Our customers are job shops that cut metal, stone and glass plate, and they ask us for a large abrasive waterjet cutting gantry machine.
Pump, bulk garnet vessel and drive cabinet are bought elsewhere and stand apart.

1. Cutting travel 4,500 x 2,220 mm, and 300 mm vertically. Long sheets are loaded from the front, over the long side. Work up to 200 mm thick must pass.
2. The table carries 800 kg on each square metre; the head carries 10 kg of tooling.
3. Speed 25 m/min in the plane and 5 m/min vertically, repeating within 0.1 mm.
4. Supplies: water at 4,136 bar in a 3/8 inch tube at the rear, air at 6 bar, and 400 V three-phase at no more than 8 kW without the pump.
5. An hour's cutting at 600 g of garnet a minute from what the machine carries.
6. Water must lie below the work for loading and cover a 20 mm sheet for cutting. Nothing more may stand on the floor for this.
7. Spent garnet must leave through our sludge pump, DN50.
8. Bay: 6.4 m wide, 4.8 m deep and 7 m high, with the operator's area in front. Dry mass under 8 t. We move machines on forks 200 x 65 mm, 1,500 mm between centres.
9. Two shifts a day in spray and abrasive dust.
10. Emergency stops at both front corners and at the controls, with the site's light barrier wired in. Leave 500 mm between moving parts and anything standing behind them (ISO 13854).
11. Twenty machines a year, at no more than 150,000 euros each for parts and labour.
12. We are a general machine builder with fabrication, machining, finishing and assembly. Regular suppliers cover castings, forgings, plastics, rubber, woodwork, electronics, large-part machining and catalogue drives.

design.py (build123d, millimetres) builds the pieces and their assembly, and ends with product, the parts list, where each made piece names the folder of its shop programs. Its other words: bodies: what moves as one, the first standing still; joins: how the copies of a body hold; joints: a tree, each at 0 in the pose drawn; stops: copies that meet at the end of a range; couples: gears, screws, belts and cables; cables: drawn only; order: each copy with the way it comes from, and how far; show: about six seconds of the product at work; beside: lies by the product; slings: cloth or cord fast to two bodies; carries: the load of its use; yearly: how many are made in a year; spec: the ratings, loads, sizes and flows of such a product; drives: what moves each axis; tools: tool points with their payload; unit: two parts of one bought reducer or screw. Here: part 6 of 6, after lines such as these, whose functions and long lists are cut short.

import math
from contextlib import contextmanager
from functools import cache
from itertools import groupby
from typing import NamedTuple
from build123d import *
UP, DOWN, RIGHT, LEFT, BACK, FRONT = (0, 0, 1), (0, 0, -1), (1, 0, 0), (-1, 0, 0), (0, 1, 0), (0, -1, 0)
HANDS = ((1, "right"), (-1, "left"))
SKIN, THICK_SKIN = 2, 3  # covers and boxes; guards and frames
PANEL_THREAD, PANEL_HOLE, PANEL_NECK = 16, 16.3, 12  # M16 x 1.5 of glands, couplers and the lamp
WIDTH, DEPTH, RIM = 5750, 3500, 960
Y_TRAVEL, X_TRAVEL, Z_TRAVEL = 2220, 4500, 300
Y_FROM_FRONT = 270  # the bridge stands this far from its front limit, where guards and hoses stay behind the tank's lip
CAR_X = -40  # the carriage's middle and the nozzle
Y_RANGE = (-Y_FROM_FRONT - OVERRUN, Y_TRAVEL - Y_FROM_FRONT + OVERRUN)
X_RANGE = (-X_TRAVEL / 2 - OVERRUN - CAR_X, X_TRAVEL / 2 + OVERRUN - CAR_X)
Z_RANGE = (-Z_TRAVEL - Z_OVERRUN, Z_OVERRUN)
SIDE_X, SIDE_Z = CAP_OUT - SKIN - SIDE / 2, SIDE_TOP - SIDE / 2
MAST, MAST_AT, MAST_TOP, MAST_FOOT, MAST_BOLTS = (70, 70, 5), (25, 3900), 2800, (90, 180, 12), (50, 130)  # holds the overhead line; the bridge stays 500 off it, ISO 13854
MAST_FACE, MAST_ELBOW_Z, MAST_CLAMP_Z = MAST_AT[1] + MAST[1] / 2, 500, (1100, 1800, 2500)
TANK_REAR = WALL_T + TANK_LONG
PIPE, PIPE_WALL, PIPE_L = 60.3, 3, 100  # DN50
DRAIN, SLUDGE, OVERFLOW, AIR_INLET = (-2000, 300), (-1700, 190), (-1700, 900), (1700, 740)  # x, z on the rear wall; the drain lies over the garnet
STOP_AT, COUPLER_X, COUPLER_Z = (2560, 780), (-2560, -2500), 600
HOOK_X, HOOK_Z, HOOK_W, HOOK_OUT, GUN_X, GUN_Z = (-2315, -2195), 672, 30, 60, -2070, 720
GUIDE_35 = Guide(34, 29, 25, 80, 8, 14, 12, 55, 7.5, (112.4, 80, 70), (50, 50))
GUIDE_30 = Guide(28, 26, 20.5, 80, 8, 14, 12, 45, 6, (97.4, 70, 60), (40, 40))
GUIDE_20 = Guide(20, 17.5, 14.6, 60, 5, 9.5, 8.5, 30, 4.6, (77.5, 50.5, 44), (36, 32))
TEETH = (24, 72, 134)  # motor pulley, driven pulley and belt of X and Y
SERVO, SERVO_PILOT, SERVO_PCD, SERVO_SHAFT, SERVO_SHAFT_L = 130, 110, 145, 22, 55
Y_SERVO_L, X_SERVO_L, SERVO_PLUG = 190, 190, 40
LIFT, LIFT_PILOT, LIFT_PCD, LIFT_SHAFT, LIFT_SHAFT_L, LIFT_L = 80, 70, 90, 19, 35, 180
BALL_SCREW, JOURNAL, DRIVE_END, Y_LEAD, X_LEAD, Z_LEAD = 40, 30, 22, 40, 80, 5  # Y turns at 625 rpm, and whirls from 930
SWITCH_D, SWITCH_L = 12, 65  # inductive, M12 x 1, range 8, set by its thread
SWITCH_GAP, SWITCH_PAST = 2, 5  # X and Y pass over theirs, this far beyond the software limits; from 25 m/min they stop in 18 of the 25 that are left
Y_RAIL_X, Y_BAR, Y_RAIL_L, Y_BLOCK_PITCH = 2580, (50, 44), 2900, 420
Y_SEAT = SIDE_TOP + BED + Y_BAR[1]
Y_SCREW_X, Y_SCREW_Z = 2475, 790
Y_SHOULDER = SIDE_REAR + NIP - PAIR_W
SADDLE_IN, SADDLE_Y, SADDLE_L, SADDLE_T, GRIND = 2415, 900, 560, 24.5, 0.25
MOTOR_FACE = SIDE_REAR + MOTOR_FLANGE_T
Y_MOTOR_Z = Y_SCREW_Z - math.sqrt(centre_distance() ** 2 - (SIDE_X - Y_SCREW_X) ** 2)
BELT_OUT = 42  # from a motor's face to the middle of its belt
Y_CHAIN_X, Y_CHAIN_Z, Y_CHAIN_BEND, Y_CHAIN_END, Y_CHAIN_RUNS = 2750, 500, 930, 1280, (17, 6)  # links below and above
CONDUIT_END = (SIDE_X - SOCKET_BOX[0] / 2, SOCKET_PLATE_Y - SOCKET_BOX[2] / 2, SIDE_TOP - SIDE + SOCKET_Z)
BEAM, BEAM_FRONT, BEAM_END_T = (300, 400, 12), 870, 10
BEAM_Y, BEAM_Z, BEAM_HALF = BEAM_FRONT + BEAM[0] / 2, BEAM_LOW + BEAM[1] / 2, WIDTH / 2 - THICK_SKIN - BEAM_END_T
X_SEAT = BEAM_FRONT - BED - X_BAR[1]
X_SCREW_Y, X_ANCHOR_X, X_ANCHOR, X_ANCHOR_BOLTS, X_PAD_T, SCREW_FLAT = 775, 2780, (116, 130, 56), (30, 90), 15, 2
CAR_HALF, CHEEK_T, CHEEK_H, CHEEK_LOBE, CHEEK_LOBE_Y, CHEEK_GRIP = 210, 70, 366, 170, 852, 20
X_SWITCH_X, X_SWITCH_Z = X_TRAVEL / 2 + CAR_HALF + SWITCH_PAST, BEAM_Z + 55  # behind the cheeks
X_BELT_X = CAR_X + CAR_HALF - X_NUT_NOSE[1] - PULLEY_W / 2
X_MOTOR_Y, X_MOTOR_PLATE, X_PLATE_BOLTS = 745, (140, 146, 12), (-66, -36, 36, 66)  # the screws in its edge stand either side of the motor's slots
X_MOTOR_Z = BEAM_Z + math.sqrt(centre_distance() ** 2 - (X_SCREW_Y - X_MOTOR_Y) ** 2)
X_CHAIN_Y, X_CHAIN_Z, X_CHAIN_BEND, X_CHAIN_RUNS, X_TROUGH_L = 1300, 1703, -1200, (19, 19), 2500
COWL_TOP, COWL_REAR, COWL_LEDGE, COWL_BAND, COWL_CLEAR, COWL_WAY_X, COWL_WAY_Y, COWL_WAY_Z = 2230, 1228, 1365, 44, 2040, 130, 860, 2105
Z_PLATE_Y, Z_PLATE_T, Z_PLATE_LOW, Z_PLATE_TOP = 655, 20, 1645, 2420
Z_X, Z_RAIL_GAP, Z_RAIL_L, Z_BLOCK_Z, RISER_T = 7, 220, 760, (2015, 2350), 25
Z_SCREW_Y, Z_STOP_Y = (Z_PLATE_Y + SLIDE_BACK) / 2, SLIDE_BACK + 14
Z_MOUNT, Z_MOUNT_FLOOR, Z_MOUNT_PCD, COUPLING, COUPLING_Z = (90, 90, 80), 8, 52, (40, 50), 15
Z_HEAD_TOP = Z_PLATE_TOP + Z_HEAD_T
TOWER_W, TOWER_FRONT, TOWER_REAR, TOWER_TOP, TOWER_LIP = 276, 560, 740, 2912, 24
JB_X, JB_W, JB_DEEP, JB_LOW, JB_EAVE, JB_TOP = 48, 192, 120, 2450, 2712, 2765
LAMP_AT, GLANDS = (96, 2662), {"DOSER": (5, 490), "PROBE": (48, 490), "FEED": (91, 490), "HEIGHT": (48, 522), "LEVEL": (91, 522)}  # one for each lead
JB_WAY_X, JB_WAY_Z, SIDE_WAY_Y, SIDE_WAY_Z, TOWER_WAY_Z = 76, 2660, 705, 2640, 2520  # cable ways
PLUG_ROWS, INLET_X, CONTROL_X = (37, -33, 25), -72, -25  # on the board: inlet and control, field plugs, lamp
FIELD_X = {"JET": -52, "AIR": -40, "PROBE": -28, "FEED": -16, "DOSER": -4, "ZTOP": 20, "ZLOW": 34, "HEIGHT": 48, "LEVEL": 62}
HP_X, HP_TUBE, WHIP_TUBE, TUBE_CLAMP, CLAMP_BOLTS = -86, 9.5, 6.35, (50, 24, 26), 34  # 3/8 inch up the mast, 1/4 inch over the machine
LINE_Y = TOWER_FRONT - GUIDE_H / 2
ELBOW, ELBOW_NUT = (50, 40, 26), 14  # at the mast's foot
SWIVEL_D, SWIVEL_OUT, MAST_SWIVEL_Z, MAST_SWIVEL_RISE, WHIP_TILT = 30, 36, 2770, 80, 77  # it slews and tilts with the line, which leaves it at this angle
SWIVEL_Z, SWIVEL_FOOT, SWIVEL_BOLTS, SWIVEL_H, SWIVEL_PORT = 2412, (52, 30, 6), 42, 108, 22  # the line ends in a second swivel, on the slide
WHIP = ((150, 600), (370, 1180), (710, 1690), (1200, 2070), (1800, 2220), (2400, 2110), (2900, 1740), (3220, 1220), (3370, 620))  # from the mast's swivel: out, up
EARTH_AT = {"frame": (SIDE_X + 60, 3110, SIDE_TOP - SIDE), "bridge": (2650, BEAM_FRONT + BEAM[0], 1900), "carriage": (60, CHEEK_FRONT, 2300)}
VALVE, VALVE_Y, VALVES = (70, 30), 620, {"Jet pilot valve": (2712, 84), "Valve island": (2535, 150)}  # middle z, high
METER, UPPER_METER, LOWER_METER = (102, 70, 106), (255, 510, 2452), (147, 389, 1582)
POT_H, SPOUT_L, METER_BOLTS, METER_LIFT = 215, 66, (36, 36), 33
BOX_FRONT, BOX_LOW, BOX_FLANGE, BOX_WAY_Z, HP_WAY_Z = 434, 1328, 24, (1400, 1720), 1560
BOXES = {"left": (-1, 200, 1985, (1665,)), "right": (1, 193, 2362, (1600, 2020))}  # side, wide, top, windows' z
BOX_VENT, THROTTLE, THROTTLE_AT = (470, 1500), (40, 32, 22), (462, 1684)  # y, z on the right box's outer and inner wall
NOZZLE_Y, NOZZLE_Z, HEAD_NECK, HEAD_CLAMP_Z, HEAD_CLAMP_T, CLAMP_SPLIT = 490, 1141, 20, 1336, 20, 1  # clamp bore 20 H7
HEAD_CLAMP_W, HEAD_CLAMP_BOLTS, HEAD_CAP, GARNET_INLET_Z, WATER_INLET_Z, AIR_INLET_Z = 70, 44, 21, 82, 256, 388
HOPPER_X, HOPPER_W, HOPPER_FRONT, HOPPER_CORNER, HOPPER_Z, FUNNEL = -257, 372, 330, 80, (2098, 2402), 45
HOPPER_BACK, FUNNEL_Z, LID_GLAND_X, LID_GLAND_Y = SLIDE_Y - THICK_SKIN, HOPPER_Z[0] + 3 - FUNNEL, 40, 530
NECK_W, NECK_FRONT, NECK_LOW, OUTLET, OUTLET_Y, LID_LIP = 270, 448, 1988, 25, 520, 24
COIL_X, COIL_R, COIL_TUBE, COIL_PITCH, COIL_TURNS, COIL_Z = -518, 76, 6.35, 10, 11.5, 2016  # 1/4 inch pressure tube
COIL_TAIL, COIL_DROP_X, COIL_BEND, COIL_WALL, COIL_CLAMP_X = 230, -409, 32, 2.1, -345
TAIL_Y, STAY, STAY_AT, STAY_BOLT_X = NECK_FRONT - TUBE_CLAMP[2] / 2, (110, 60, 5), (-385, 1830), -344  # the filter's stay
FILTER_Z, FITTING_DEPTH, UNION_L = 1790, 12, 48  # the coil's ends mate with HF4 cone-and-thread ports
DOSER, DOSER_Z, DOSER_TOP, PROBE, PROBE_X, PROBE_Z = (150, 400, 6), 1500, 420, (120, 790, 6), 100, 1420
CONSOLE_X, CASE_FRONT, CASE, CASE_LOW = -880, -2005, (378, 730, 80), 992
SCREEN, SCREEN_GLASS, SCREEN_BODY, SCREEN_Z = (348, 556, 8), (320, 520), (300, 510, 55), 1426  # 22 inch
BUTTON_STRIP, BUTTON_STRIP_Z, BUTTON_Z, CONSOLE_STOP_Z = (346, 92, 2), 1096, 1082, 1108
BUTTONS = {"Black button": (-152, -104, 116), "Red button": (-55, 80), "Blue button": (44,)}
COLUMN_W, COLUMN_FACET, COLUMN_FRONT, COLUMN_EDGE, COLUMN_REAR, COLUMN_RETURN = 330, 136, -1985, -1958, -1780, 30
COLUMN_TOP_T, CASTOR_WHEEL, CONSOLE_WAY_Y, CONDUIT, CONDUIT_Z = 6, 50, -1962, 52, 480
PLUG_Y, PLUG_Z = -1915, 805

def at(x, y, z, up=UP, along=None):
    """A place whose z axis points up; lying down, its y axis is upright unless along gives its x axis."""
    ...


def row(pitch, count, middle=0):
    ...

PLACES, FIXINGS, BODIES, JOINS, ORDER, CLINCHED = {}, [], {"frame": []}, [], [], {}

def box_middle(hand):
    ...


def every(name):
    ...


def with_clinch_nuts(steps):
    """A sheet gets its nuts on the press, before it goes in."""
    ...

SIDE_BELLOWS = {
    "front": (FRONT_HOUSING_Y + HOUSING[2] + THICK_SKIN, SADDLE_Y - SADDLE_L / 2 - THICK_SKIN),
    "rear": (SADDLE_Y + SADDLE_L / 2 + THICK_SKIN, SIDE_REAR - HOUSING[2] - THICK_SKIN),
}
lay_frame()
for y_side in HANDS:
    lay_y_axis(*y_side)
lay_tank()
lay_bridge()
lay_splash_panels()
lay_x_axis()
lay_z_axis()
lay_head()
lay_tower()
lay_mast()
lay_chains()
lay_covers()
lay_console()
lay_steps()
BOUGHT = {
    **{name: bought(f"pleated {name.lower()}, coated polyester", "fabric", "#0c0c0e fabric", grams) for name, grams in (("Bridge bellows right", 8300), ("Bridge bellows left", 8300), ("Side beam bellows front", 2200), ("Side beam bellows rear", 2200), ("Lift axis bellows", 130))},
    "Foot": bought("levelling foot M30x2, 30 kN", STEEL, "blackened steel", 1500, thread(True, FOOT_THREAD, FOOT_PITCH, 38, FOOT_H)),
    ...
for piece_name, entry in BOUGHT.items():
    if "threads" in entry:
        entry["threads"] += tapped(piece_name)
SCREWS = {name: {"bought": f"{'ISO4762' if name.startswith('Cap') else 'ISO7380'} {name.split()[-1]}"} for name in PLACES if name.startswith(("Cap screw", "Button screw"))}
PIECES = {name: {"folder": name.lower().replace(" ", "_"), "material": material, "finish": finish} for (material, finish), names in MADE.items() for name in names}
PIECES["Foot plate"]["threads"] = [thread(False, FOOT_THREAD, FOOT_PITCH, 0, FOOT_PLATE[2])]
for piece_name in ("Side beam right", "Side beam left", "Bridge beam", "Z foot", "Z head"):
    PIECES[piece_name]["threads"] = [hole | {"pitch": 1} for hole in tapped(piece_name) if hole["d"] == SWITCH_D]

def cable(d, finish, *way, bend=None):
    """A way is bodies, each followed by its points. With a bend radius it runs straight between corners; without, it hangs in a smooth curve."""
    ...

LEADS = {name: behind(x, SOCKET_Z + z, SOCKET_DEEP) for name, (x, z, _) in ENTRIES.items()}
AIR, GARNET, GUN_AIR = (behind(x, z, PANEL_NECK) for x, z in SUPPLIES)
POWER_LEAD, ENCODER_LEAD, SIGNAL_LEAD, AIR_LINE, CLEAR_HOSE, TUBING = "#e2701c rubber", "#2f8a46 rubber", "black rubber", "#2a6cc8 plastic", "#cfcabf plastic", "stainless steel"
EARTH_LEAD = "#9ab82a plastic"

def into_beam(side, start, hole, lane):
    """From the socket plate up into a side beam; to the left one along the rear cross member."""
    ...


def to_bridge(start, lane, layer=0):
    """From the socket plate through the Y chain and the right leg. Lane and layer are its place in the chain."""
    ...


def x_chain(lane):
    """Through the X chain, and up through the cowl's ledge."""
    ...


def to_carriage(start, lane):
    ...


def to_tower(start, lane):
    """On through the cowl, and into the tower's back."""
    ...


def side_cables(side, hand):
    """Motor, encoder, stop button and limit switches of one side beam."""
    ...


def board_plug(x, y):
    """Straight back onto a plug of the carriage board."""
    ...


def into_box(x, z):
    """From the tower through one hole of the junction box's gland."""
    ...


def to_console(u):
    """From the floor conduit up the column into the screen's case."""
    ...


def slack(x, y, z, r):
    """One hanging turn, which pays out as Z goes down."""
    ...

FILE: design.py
def x_switch(side):
    """From the X trough through the beam to a limit switch."""
    x, behind_beam = side * X_SWITCH_X, BEAM_FRONT + BEAM[0] + 60
    return [(x, behind_beam, X_CHAIN_Z + 8), (x, behind_beam, X_SWITCH_Z), (x, CHEEK_LOBE_Y + SWITCH_GAP + SWITCH_L, X_SWITCH_Z)]


def lug(body, way):
    """The barrel of an earth lug, and a first straight length."""
    return [tuple((at(*EARTH_AT[body], way) * Pos(16, 0, out)).position) for out in (1, 40)]


def spiral(way, radius, turns):
    """Points of a coiled hose along a smooth way."""
    spine = Edge.make_spline([Vector(p) for p in way])
    frames = [Plane(spine @ (k / (4 * turns)), BACK, spine % (k / (4 * turns))) for k in range(4 * turns + 1)]
    return [tuple(frame.from_local_coords((radius * math.cos(k * math.pi / 2), radius * math.sin(k * math.pi / 2), 0))) for k, frame in enumerate(frames)]


X_PLUG_Z, Z_PLUG_Y = X_MOTOR_Z + SERVO / 2 + SERVO_PLUG - 14, Z_SCREW_Y + LIFT / 2 + 14
X_PLUGS = {POWER_LEAD: (12, LEADS["X"], -35, 0.45 * X_SERVO_L), ENCODER_LEAD: (8, LEADS["X encoder"], -24, X_SERVO_L - 42)}  # thick, from, lane, behind the flange
FIELD = {name: board_plug(x, PLUG_ROWS[1]) for name, x in FIELD_X.items()}
LEFT_WAY = (Z_X - TOWER_W / 2, SIDE_WAY_Y, SIDE_WAY_Z)
OVER_MOTOR = [(JB_WAY_X - 6, TOWER_FRONT + 50, 2750), (-80, SIDE_WAY_Y, 2750), (-80, SIDE_WAY_Y, SIDE_WAY_Z), (LEFT_WAY[0] - 16, SIDE_WAY_Y, SIDE_WAY_Z)]
GARNET_IN, BOX_IN = NOZZLE_Z + GARNET_INLET_Z, {hand: box_middle(hand) - side * wide / 2 for hand, (side, wide, *_) in BOXES.items()}
MANIFOLD, DROP_Y, RISER_Y = (LEFT_WAY[0] - 16, VALVE_Y - 20, 2460), TAIL_Y + 2 * COIL_R, MAST_FACE + TUBE_CLAMP[2] / 2
WHIP_FOOT = Vector(MAST_AT[0], RISER_Y, MAST_SWIVEL_Z + MAST_SWIVEL_RISE)
WHIP_WAY = Vector(0, -math.cos(math.radians(WHIP_TILT)), math.sin(math.radians(WHIP_TILT)))
ARCH = [tuple(WHIP_FOOT + Vector(HP_X - MAST_AT[0], LINE_Y - RISER_Y).normalized() * out + Vector(0, 0, up)) for out, up in WHIP]
SWIVEL_OUTLET = [(HP_X + out / math.sqrt(2), LINE_Y - out / math.sqrt(2), SWIVEL_Z + SWIVEL_PORT) for out in (SWIVEL_OUT - 8, 2 * SWIVEL_OUT)]
DOWN_THE_GAP = ["carriage", MANIFOLD, (MANIFOLD[0] + 4, 580, 2438), (-112, 500, 2428), (-70, 470, 2422), (-48, 460, 2380)]


def from_gland(plug):
    """From a plug of the board out through its gland of the junction box."""
    x, y = GLANDS[plug]
    return ["carriage", FIELD[plug][1], ((FIELD[plug][1][0] + x) / 2, y, JB_LOW + 56), *[(x, y, JB_LOW + up) for up in (20, 0, -26)]]


def to_probe(x):
    return ["slide", *slack(x, 500, 1860, 70), (-24, 510, 1730), (BOX_IN["right"], OUTLET_Y, BOX_WAY_Z[1]), (45, OUTLET_Y, 1800), (55, OUTLET_Y, 2010)]


# Electrics. The cabinet stands apart, with the mains switch and a breaker for each drive; its cables plug into three sockets of different sizes on a shut box at the rear.
#   400 V 3~, 16 A: four servo drives, each with safe torque off, which watch their motors' thermal protectors.
#     Y right and Y left, 2 kW, 5.5 A (11 A peak): 4 x 2.5 mm2 and an encoder lead each, through the side beams.
#     X, 2 kW, 5.5 A (11 A peak): 4 x 2.5 mm2 and an encoder lead, through the Y and X chains.
#     Z, 750 W, 2.2 A (6.6 A peak): 4 x 1.5 mm2 with a brake pair, and an encoder lead, on to the tower.
#     Earth: a core to each motor, and 6 mm2 from the drive socket to lugs on frame, bridge and carriage.
#   5 V, 0.3 A from each drive: its multi-turn absolute encoder.
#   24 V, 10 A, from the cabinet's fused supply:
#     Z brake, 0.5 A, from the Z drive's brake output through the safety relay.
#     Carriage board, 1.6 A, fused 3 A, on the signal lead: high-side outputs for jet pilot valve, ejector's valve, probe, upper meter and the doser's
#     shut-off, so that a lead that chafes to earth blows a fuse and opens nothing; plugs for the Z switches, the probe's and the pot's sensor, and the lamp.
#     The jet's output has a supply of its own, which the safety relay makes only while a cut runs, and the control reads the output back.
#     The doser's plug also carries its motor's supply, its set point of 0 to 10 V and its flow signal.
#     Four Y and two X limit switches, 10 mA each, to the drives' limit inputs; the two of X lie in series.
#     Console, 3 A, through the floor conduit: panel PC on Ethernet, six buttons, keyboard and mouse (USB).
#   Three stop buttons lie in one two-channel loop on the safety relay, and so does the site's light barrier, which is wired to the cabinet. The relay brakes
#   the drives and takes their torque off, drops the Z brake, and cuts both supplies of the board, so that jet and garnet shut; it also stops the pump.
#   If power fails, contactors in the cabinet drop out and switch the windings of the X and Y motors from their drives onto braking resistors, 19 N m a motor at most.
#   Poles: drive socket 18 of 24 (12 phases, 4 earth cores, brake 2); encoder socket 32 of 42 (for each motor 4, 2 screens and 2 for its protector);
#   signal socket 45 of 72 (board 16, limit switches 7, stop loop 4, console 14, screens 4).
# The pump's line ends on the mast's elbow, the cabinet's level valve feeds the coupler on the tank's rear wall, and the sludge pump draws from the lower valve
CABLES = [
    *side_cables(*HANDS[0]),
    *side_cables(*HANDS[1]),
    *[
        cable(d, finish, *to_carriage(start, lane), (CAR_X + COWL_WAY_X + lane, 1140, COWL_WAY_Z), (x, 950, X_PLUG_Z), (x, X_MOTOR_Y + d, X_PLUG_Z), bend=50)
        for finish, (d, start, lane, back) in X_PLUGS.items()
        for x in [X_BELT_X - BELT_OUT - back]
    ],

    cable(8, AIR_LINE, *to_tower(AIR, -15), (-40, SIDE_WAY_Y + 9, TOWER_WAY_Z), (-100, SIDE_WAY_Y + 9, TOWER_WAY_Z), (-100, SIDE_WAY_Y + 9, SIDE_WAY_Z), (LEFT_WAY[0] - 40, SIDE_WAY_Y + 9, SIDE_WAY_Z), (LEFT_WAY[0] - 16, SIDE_WAY_Y, 2560), (LEFT_WAY[0] - 16, VALVE_Y + VALVE[0] / 2, 2560), bend=40),
    cable(8, ENCODER_LEAD, *to_tower(LEADS["Z encoder"], -6), (-45, Z_PLUG_Y + 20, TOWER_WAY_Z), (-55, Z_PLUG_Y, Z_HEAD_TOP + Z_MOUNT[2] + LIFT_L - 42), (Z_X - 10, Z_PLUG_Y, Z_HEAD_TOP + Z_MOUNT[2] + LIFT_L - 42), bend=40),
    cable(12, POWER_LEAD, *to_tower(LEADS["Z"], 5), (Z_X, Z_PLUG_Y + 4, TOWER_WAY_Z), (Z_X, Z_PLUG_Y + 4, Z_HEAD_TOP + Z_MOUNT[2] + 0.45 * LIFT_L - 13), bend=50),
    cable(10, SIGNAL_LEAD, *to_tower(LEADS["carriage"], 17), (JB_X, SIDE_WAY_Y, TOWER_WAY_Z), (JB_WAY_X + 4, SIDE_WAY_Y, JB_WAY_Z), *into_box(4, 0), *board_plug(CONTROL_X + 12, PLUG_ROWS[0]), bend=30),
    cable(4, SIGNAL_LEAD, "carriage", *board_plug(CONTROL_X, PLUG_ROWS[0])[::-1], *board_plug(INLET_X, PLUG_ROWS[0]), bend=16),  # its supply cores
    cable(14, CLEAR_HOSE, *to_carriage(GARNET, 30), (UPPER_METER[0] - 26, 1250, 2300), (UPPER_METER[0] - 26, 640, 2400), (UPPER_METER[0] - 26, 640, 2850), (UPPER_METER[0] - 26, UPPER_METER[1], 2850), (UPPER_METER[0] - 26, UPPER_METER[1], UPPER_METER[2] + METER[2] / 2 + POT_H + 76), bend=56),
    cable(4, SIGNAL_LEAD, *to_bridge(LEADS["X switches"], 39.5), (Y_CHAIN_X + 39.5, X_CHAIN_Y + 39.5, X_CHAIN_Z + 8), *x_switch(1), bend=24),
    cable(4, SIGNAL_LEAD, "bridge", *x_switch(1)[::-1], *x_switch(-1), bend=24),
    # Earth, and air for the front couplers
    cable(5, EARTH_LEAD, "frame", *LEADS["earth"], *lug("frame", DOWN)[::-1], bend=16),
    cable(5, EARTH_LEAD, *to_bridge(lug("frame", DOWN), 39.5, 8), (Y_CHAIN_X + 39.5, X_CHAIN_Y + 39.5, EARTH_AT["bridge"][2]), *lug("bridge", BACK)[::-1], bend=24),
    cable(5, EARTH_LEAD, "bridge", *lug("bridge", BACK), *x_chain(39.5), (CAR_X + COWL_WAY_X + 39.5, 1100, COWL_WAY_Z), (CAR_X, COWL_WAY_Y, 2170), (CAR_X, COWL_WAY_Y, EARTH_AT["carriage"][2]), *lug("carriage", BACK)[::-1], bend=24),
    *[cable(8, AIR_LINE, *into_beam(-1, GUN_AIR, 1, 6), (x, 300, COUPLER_Z), (x, PANEL_NECK - 2 * SKIN, COUPLER_Z), bend=30) for x in COUPLER_X],
    # Z limit switches, valves, level sensor, lamp, doser and probe
    cable(4, SIGNAL_LEAD, "carriage", (117, Z_STOP_Y, 2470), (117, Z_STOP_Y, JB_WAY_Z + 7), *into_box(-2, 7), *FIELD["ZTOP"], bend=14),
    cable(4, SIGNAL_LEAD, "carriage", (117, Z_STOP_Y, 1595), (117, Z_STOP_Y, 1570), (165, 630, 1570), (165, 630, 2400), (175, SIDE_WAY_Y, 2560), (175, SIDE_WAY_Y, SIDE_WAY_Z), (100, SIDE_WAY_Y, SIDE_WAY_Z), *into_box(-2, -7), *FIELD["ZLOW"], bend=14),
    *[cable(4, SIGNAL_LEAD, "carriage", *FIELD[name][::-1], *into_box(-6, up)[::-1], *OVER_MOTOR, (LEFT_WAY[0] - 16, SIDE_WAY_Y, z), (LEFT_WAY[0] - 16, VALVE_Y + VALVE[0] / 2, z), bend=12) for name, up, (z, _) in zip(("JET", "AIR"), row(5, 2), VALVES.values())],
    cable(4, SIGNAL_LEAD, "carriage", (LAMP_AT[0], TOWER_FRONT - JB_DEEP + PANEL_NECK, LAMP_AT[1]), (LAMP_AT[0], TOWER_FRONT - 60, LAMP_AT[1]), *board_plug(-INLET_X, PLUG_ROWS[2]), bend=20),
    cable(6, SIGNAL_LEAD, *from_gland("FEED"), (130, 505, 2398), (172, 505, 2440), (178, 508, 2520), (178, 510, 2566)),
    cable(4, SIGNAL_LEAD, *from_gland("LEVEL"), (128, 522, 2396), (166, 528, 2440), (172, 534, 2520), (178, 548, 2640), (205, 490, 2770), (250, 495, 2790), (269, 510, 2764)),
    cable(9, SIGNAL_LEAD, *from_gland("DOSER"), (-22, 490, 2340), (-42, 440, 2120), "slide", *slack(-68, 500, 1860, 70), (-110, 515, 1728), (BOX_IN["left"], OUTLET_Y, BOX_WAY_Z[1]), (HOPPER_X + 68, 530, 1730)),
    cable(7, SIGNAL_LEAD, *from_gland("PROBE"), (10, 470, 2390), (-22, 430, 2250), (-36, 410, 2050), *to_probe(-48), (PROBE_X, OUTLET_Y, 2100)),
    cable(4, SIGNAL_LEAD, *from_gland("HEIGHT"), (6, 478, 2386), (-14, 440, 2250), (-28, 420, 2050), *to_probe(-36), (PROBE_X - 20, OUTLET_Y, PROBE_Z + 584)),
    # Air: pilot valve, jet valve, probe, ejector, and a trickle of dry air through the hopper's restrictor
    cable(6, "#d09a50 plastic", "carriage", (LEFT_WAY[0] - 30, VALVE_Y, 2720), (LEFT_WAY[0] - 62, VALVE_Y - 10, 2690), (LEFT_WAY[0] - 40, VALVE_Y - 30, 2625), (LEFT_WAY[0] - 16, VALVE_Y - 25, 2610)),
    cable(6, CLEAR_HOSE, "carriage", (LEFT_WAY[0] - 16, VALVE_Y - VALVE[0] / 2, 2690), (LEFT_WAY[0] - 12, 545, 2620), (-112, 500, 2480), (-60, 484, 2420), (-50, 490, 2200), "slide", (-66, 470, 1950), *slack(-108, 500, 1680, 65), (CAR_X - 8, NOZZLE_Y, 1580), (CAR_X, NOZZLE_Y, NOZZLE_Z + AIR_INLET_Z)),
    cable(
        6, SIGNAL_LEAD, *DOWN_THE_GAP, (-20, 450, 2100), "slide", *slack(-26, 500, 1860, 70), (-50, 470, 1690), (-34, 462, 1622), *[(BOX_IN["right"] - THROTTLE[2] / 2, THROTTLE_AT[0], THROTTLE_AT[1] + up) for up in (-44, -20, 20, 44)],
        (-30, 490, 1756), (-30, 520, 1730), (BOX_IN["right"], OUTLET_Y + 6, BOX_WAY_Z[1]), (45, OUTLET_Y, 1800), (55, OUTLET_Y, 2010), (PROBE_X, OUTLET_Y, 2066),
    ),
    cable(10, SIGNAL_LEAD, *DOWN_THE_GAP, (-58, 410, 2200), "slide", (-80, 405, 2020), *slack(-94, 490, 1910, 62), (-40, 395, 1880), (0, 385, 1865), (115, 375, 1790), (*LOWER_METER[:2], 1720), (*LOWER_METER[:2], LOWER_METER[2] + METER[2] / 2 + 50)),
    cable(10, SIGNAL_LEAD, "carriage", (LEFT_WAY[0] - 30, VALVE_Y, 2510), (-195, 625, 2470), (-170, 628, 2250), "slide", (-215, 628, 2150), (-260, 628, 2250), (-228, 605, 2440), (HOPPER_X + LID_GLAND_X, 555, 2470), (HOPPER_X + LID_GLAND_X, LID_GLAND_Y, HOPPER_Z[1] + 20)),
    # Garnet from the upper meter and from the doser, and the ejector's suction
    cable(14, CLEAR_HOSE, "carriage", (*UPPER_METER[:2], UPPER_METER[2] - METER[2] / 2 - SPOUT_L), *slack(226, 575, 2205, 72), (222, 440, 2080), "slide", (245, 370, 1880), (190, 325, 1760), (10, 330, 1660), (-85, 350, 1450), (-88, 390, 1300), (-90, 455, 1232), (CAR_X - 30, NOZZLE_Y, GARNET_IN)),
    cable(10, CLEAR_HOSE, "slide", (HOPPER_X, OUTLET_Y, DOSER_Z + 10), (HOPPER_X + 20, OUTLET_Y + 4, 1440), (BOX_IN["left"] - 20, OUTLET_Y + 4, BOX_WAY_Z[0]), (BOX_IN["left"] + 4, OUTLET_Y + 4, BOX_WAY_Z[0]), (BOX_IN["left"] + 30, OUTLET_Y - 6, BOX_WAY_Z[0] - 4), (-112, 440, 1375), (-100, 395, 1320), (-60, 420, 1250), (CAR_X, 440, GARNET_IN), (CAR_X, NOZZLE_Y - 30, GARNET_IN)),
    cable(10, CLEAR_HOSE, "slide", (*LOWER_METER[:2], LOWER_METER[2] - METER[2] / 2 - SPOUT_L), (120, 370, 1438), (55, 375, 1490), (45, 375, 1620), (130, 325, 1672), (235, 360, 1630), (265, 390, 1500), (240, 450, 1440), (222, 590, 1430), (150, 625, 1400), (20, 622, 1335), (4, 570, 1250), (14, 505, GARNET_IN), (CAR_X + 30, NOZZLE_Y, GARNET_IN)),
    # The whip is bent to its mean shape beforehand; the longest trip of the head works it by 240 MPa either way
    cable(HP_TUBE, TUBING, "frame", *[(MAST_AT[0], RISER_Y, z) for z in (MAST_ELBOW_Z + ELBOW[1] / 2 + ELBOW_NUT, *MAST_CLAMP_Z, MAST_SWIVEL_Z - ELBOW[1] / 2 - ELBOW_NUT)]),
    cable(WHIP_TUBE, TUBING, "frame", *[tuple(WHIP_FOOT + WHIP_WAY * out) for out in (SWIVEL_OUT, 120)], *ARCH[:4], "slide", *ARCH[4:], *[(HP_X, LINE_Y, z) for z in (3250, 3190, 2640, SWIVEL_Z + SWIVEL_H)]),
    cable(COIL_TUBE, TUBING, "slide", *SWIVEL_OUTLET, (*SWIVEL_OUTLET[1][:2], 2340), (SWIVEL_OUTLET[1][0], TAIL_Y, 2100), (SWIVEL_OUTLET[1][0], TAIL_Y, COIL_Z), (COIL_X + COIL_TAIL + UNION_L - FITTING_DEPTH, TAIL_Y, COIL_Z), bend=32),
    cable(COIL_TUBE, TUBING, "slide", (COIL_DROP_X, DROP_Y, FILTER_Z - 180), (COIL_DROP_X, DROP_Y, HP_WAY_Z), (-385, OUTLET_Y, HP_WAY_Z), (-320, OUTLET_Y, HP_WAY_Z), (-320, OUTLET_Y - 10, NOZZLE_Z + WATER_INLET_Z), (-135, OUTLET_Y - 10, NOZZLE_Z + WATER_INLET_Z), (-110, NOZZLE_Y, NOZZLE_Z + WATER_INLET_Z), (CAR_X - 44, NOZZLE_Y, NOZZLE_Z + WATER_INLET_Z), bend=25),
    # The console's conduit, whose cores go on inside the box to the signal socket, and its leads
    cable(CONDUIT, "black rubber", "frame", *[(CONSOLE_X, COLUMN_REAR + out, CONDUIT_Z) for out in (-30, 30, 55)], (-870, -1670, 472), (-790, -1580, 400), (-830, -1450, 170), (-1000, -1100, 30), (-1360, -980, 26), (-1687, -1290, 26), (-1900, -1775, 26), (-2400, -2100, 26), (-2800, -1500, 26), (-2550, -530, 26), (-2560, -220, 30), (-2690, 200, 26), (-2700, 2900, 26), (-2300, 3420, 26), (-1500, 3480, 26), (-700, 3480, 26), (-150, 3480, 160), (150, 3480, 160), (700, 3480, 26), (1300, 3420, 26), (1800, 3300, 120), *[(CONDUIT_END[0] - out, *CONDUIT_END[1:]) for out in (220, 60, -10)]),
    cable(8, SIGNAL_LEAD, *to_console(-9)[:-1], *[(CONSOLE_X - 28, CONSOLE_WAY_Y, z) for z in (CASE_LOW + 66, SCREEN_Z - SCREEN_BODY[1] / 2)], bend=48),
    cable(8, SIGNAL_LEAD, *to_console(0)[:-2], (CONSOLE_X, CONSOLE_WAY_Y, CONSOLE_STOP_Z - 14), bend=48),
    *[cable(3, SIGNAL_LEAD, *to_console(9), (CONSOLE_X + u, CASE_FRONT + 66, BUTTON_Z - 30), (CONSOLE_X + u, CASE_FRONT + 66, BUTTON_Z), (CONSOLE_X + u, CASE_FRONT + 48, BUTTON_Z), bend=10) for spots in BUTTONS.values() for u in spots],
    cable(9, SIGNAL_LEAD, "frame", (CONSOLE_X - COLUMN_W / 2 - 26, PLUG_Y, PLUG_Z - 100), (-1126, PLUG_Y, 536), (-1200, PLUG_Y, 336), (-1290, -1880, 140), (-1305, -1830, 20), (-1243, -1850, 10), (-1200, -1770, 10), (-1168, -1570, 10), (-1000, -1150, 10)),
    cable(9, SIGNAL_LEAD, "frame", (CONSOLE_X + COLUMN_W / 2 + 26, PLUG_Y, PLUG_Z - 100), (-690, -1890, 580), (-700, -1760, 470), (-768, -1590, 418)),
    *[cable(4, "white plastic", "frame", *way) for way in (((-1095, -2076, 948), (-1060, -2045, 978), (-1010, CASE_FRONT, 1000)), ((-560, -2100, 950), (-670, -2070, 966), (-770, -2045, 985), (-830, CASE_FRONT, 998)))],
    # Wash-down hose on its hooks, and the blow gun's spiral hose
    cable(18, "#6d665e rubber", "frame", (-2900, -300, 9), (-2740, -170, 9), (-2570, -125, 45), (-2285, -50, 232), (-2173, -48, 410), (-2172, -46, 580), (-2300, -42, 684), (-2420, -50, 632), (-2478, -55, 474), (-2398, -70, 293), (-2220, -75, 226), (-2067, -70, 312), (-2022, -66, 470), (-2079, -58, 639), (-2195, -22, 684), (-2315, -18, 686), (-2440, -22, 600), (-2457, -28, 353), (-2370, -115, 200), (-2056, -200, 18), (-1795, -335, 9), (-1605, -200, 9), (-1300, -70, 9)),
    cable(9, "#1f62b8 plastic", "frame", (COUPLER_X[0], -44, COUPLER_Z), (COUPLER_X[0], -70, 570), *spiral([(-2520, -75, 530), (-2490, -75, 340), (-2413, -75, 160), (-2318, -75, 117), (-2205, -75, 160)], 28, 26), (-2122, -45, 340), (GUN_X + 19, -HOOK_OUT / 2, 510), (GUN_X + 19, -HOOK_OUT / 2, GUN_Z - 130)),
]


def turning(name, on, point, axis):
    return {"name": name, "type": "hinge", "on": on, "moves": name, "at": list(point), "axis": list(axis)}


def thrust(torque, ratio, lead):
    """Newtons from a motor's N m through a belt and a ball screw, 90 % efficient together."""
    return round(0.9 * math.tau * torque * ratio / lead * 1000, -2)


RATIO, OVERLOAD = TEETH[1] / TEETH[0], 2  # the drives of X and Y limit the torque to twice the rated, which the belts' teeth bear
FEED, LIFT_FEED = 417, 83  # 25 and 5 m/min

product = {
    "name": "Abrasive waterjet gantry 4500 x 2220 x 300",
    "yearly": 20,
    "pieces": PIECES | BOUGHT | SCREWS,
    "bodies": BODIES,
    "joins": JOINS,
    "joints": [
        {"name": "Y", "type": "slide", "on": "frame", "moves": "bridge", "at": [Y_RAIL_X, SADDLE_Y, Y_SEAT + GUIDE_35.height], "axis": list(BACK), "range": list(Y_RANGE)},
        {"name": "X", "type": "slide", "on": "bridge", "moves": "carriage", "at": [CAR_X, X_SEAT - GUIDE_30.height, BEAM_Z], "axis": list(RIGHT), "range": list(X_RANGE)},
        {"name": "Z", "type": "slide", "on": "carriage", "moves": "slide", "at": [Z_X, Z_PLATE_Y - GUIDE_20.height, sum(Z_BLOCK_Z) / 2], "axis": list(UP), "range": list(Z_RANGE)},
        *[turning(f"Y screw {hand}", "frame", (side * Y_SCREW_X, Y_SHOULDER, Y_SCREW_Z), BACK) for side, hand in HANDS],
        *[turning(f"Y rotor {hand}", "frame", (side * SIDE_X, MOTOR_FACE, Y_MOTOR_Z), BACK) for side, hand in HANDS],
        turning("X nut", "carriage", (CAR_X + CAR_HALF, X_SCREW_Y, BEAM_Z), RIGHT),
        turning("X rotor", "carriage", (X_BELT_X - BELT_OUT, X_MOTOR_Y, X_MOTOR_Z), RIGHT),
        turning("Z screw", "carriage", (Z_X, Z_SCREW_Y, Z_HEAD_TOP), UP),
    ],
    "couples": [  # the motors drive and the axes follow; each train is listed from its axis back
        *[{"follows": f"Y screw {hand}", "drive": "Y", "ratio": -360 / Y_LEAD, "between": [f"Y screw-{k}", f"Y nut-{k}"], "unit": True} for k, (_, hand) in enumerate(HANDS, 1)],
        *[{"follows": f"Y rotor {hand}", "drive": f"Y screw {hand}", "between": [f"Motor pulley-{k}", f"Y screw pulley-{k}"], "belt": f"Belt-{k}"} for k, (_, hand) in enumerate(HANDS, 1)],
        {"follows": "X nut", "drive": "X", "ratio": 360 / X_LEAD, "between": ["X nut-1", "X screw-1"], "unit": True},
        {"follows": "X rotor", "drive": "X nut", "between": ["Motor pulley-3", "X nut pulley-1"], "belt": "Belt-3"},
        {"follows": "Z screw", "drive": "Z", "ratio": -360 / Z_LEAD, "between": ["Z screw-1", "Z nut-1"], "unit": True},
    ],
    "stops": [
        {"joint": "Y", "at": Y_RANGE[0], "between": ["Side frame-3", "Buffer-1"]},
        {"joint": "Y", "at": Y_RANGE[1], "between": ["Side frame-4", "Buffer-2"]},
        {"joint": "X", "at": X_RANGE[1], "between": ["Cheek-1", "Buffer-5"]},
        {"joint": "X", "at": X_RANGE[0], "between": ["Cheek-2", "Buffer-6"]},
        {"joint": "Z", "at": Z_RANGE[0], "between": ["Riser-1", "Small buffer-1"]},
        {"joint": "Z", "at": Z_RANGE[1], "between": ["Riser-1", "Small buffer-2"]},
    ],
    "slings": [
        *[[f"Bridge bellows {hand}-1", "bridge", "carriage"] for _, hand in HANDS],
        *[[copy, "frame", "bridge"] for end in SIDE_BELLOWS for copy in every(f"Side beam bellows {end}")],
        ["Lift axis bellows-1", "carriage", "slide"],
    ],
    "drives": [  # Y has two equal motors that the control keeps in step; one is named, with the thrust of both
        {"joint": "Y", "by": ["Y motor-1", "Y motor rotor-1"], "rated": 2 * thrust(9.55, RATIO, Y_LEAD), "peak": 2 * thrust(OVERLOAD * 9.55, RATIO, Y_LEAD), "speed": FEED},
        {"joint": "X", "by": ["X motor-1", "X motor rotor-1"], "rated": thrust(9.55, RATIO, X_LEAD), "peak": thrust(OVERLOAD * 9.55, RATIO, X_LEAD), "speed": FEED},
        {"joint": "Z", "by": ["Z motor-1", "Z motor rotor-1"], "rated": thrust(2.4, 1, Z_LEAD), "peak": thrust(7.2, 1, Z_LEAD), "speed": LIFT_FEED, "brake": True},
    ],
    "tools": [{"on": "Focusing tube-1", "at": [CAR_X, NOZZLE_Y, NOZZLE_Z], "payload_kg": 10}],
    "carries": [{"on": every("Slat"), "newtons": 80000}],  # 800 kg on each square metre of the largest sheet
    "beside": [copy for name in ("Step hook", "Step side", "Step rib", "Top riser", "End panel", "Batten", "Tread", "Top tread", "Wood dowel") for copy in every(name)],  # the steps stand free on the floor, as the console does on its castors
    "cables": CABLES,
    "order": with_clinch_nuts(ORDER),
    "show": [
        {"move": {"X": -X_TRAVEL / 2 - CAR_X, "Y": -Y_FROM_FRONT}, "seconds": 1},
        {"move": {"Z": 20 - Z_TRAVEL}, "seconds": 0.6},
        {"move": {"X": X_TRAVEL / 2 - CAR_X}, "seconds": 1.4, "steady": True},
        {"move": {"Y": Y_TRAVEL - Y_FROM_FRONT}, "seconds": 1, "steady": True},
        {"move": {"X": -X_TRAVEL / 2 - CAR_X}, "seconds": 1.4, "steady": True},
        {"move": {"Y": -Y_FROM_FRONT}, "seconds": 1, "steady": True},
        {"move": {"Z": 0}, "seconds": 0.5},
        {"move": {"X": 0, "Y": 0}, "seconds": 0.8},
    ],
    "spec": {
        "grams": 7_150_000,
        "size": [WIDTH, None, None],
        "volts": 400,
        "watts": 8000,  # without the pump
        "flows": [
            {"of": "water", "bar": 4136, "in": [CAR_X - 42, NOZZLE_Y, NOZZLE_Z + WATER_INLET_Z], "out": [CAR_X, NOZZLE_Y, NOZZLE_Z + 2]},
            {"of": "water", "bar": 0.1, "in": [DRAIN[0], TANK_REAR + 2, DRAIN[1]], "out": [DRAIN[0], TANK_REAR + PIPE_L + 150, DRAIN[1]], "bore": 50},
        ],
    },
}
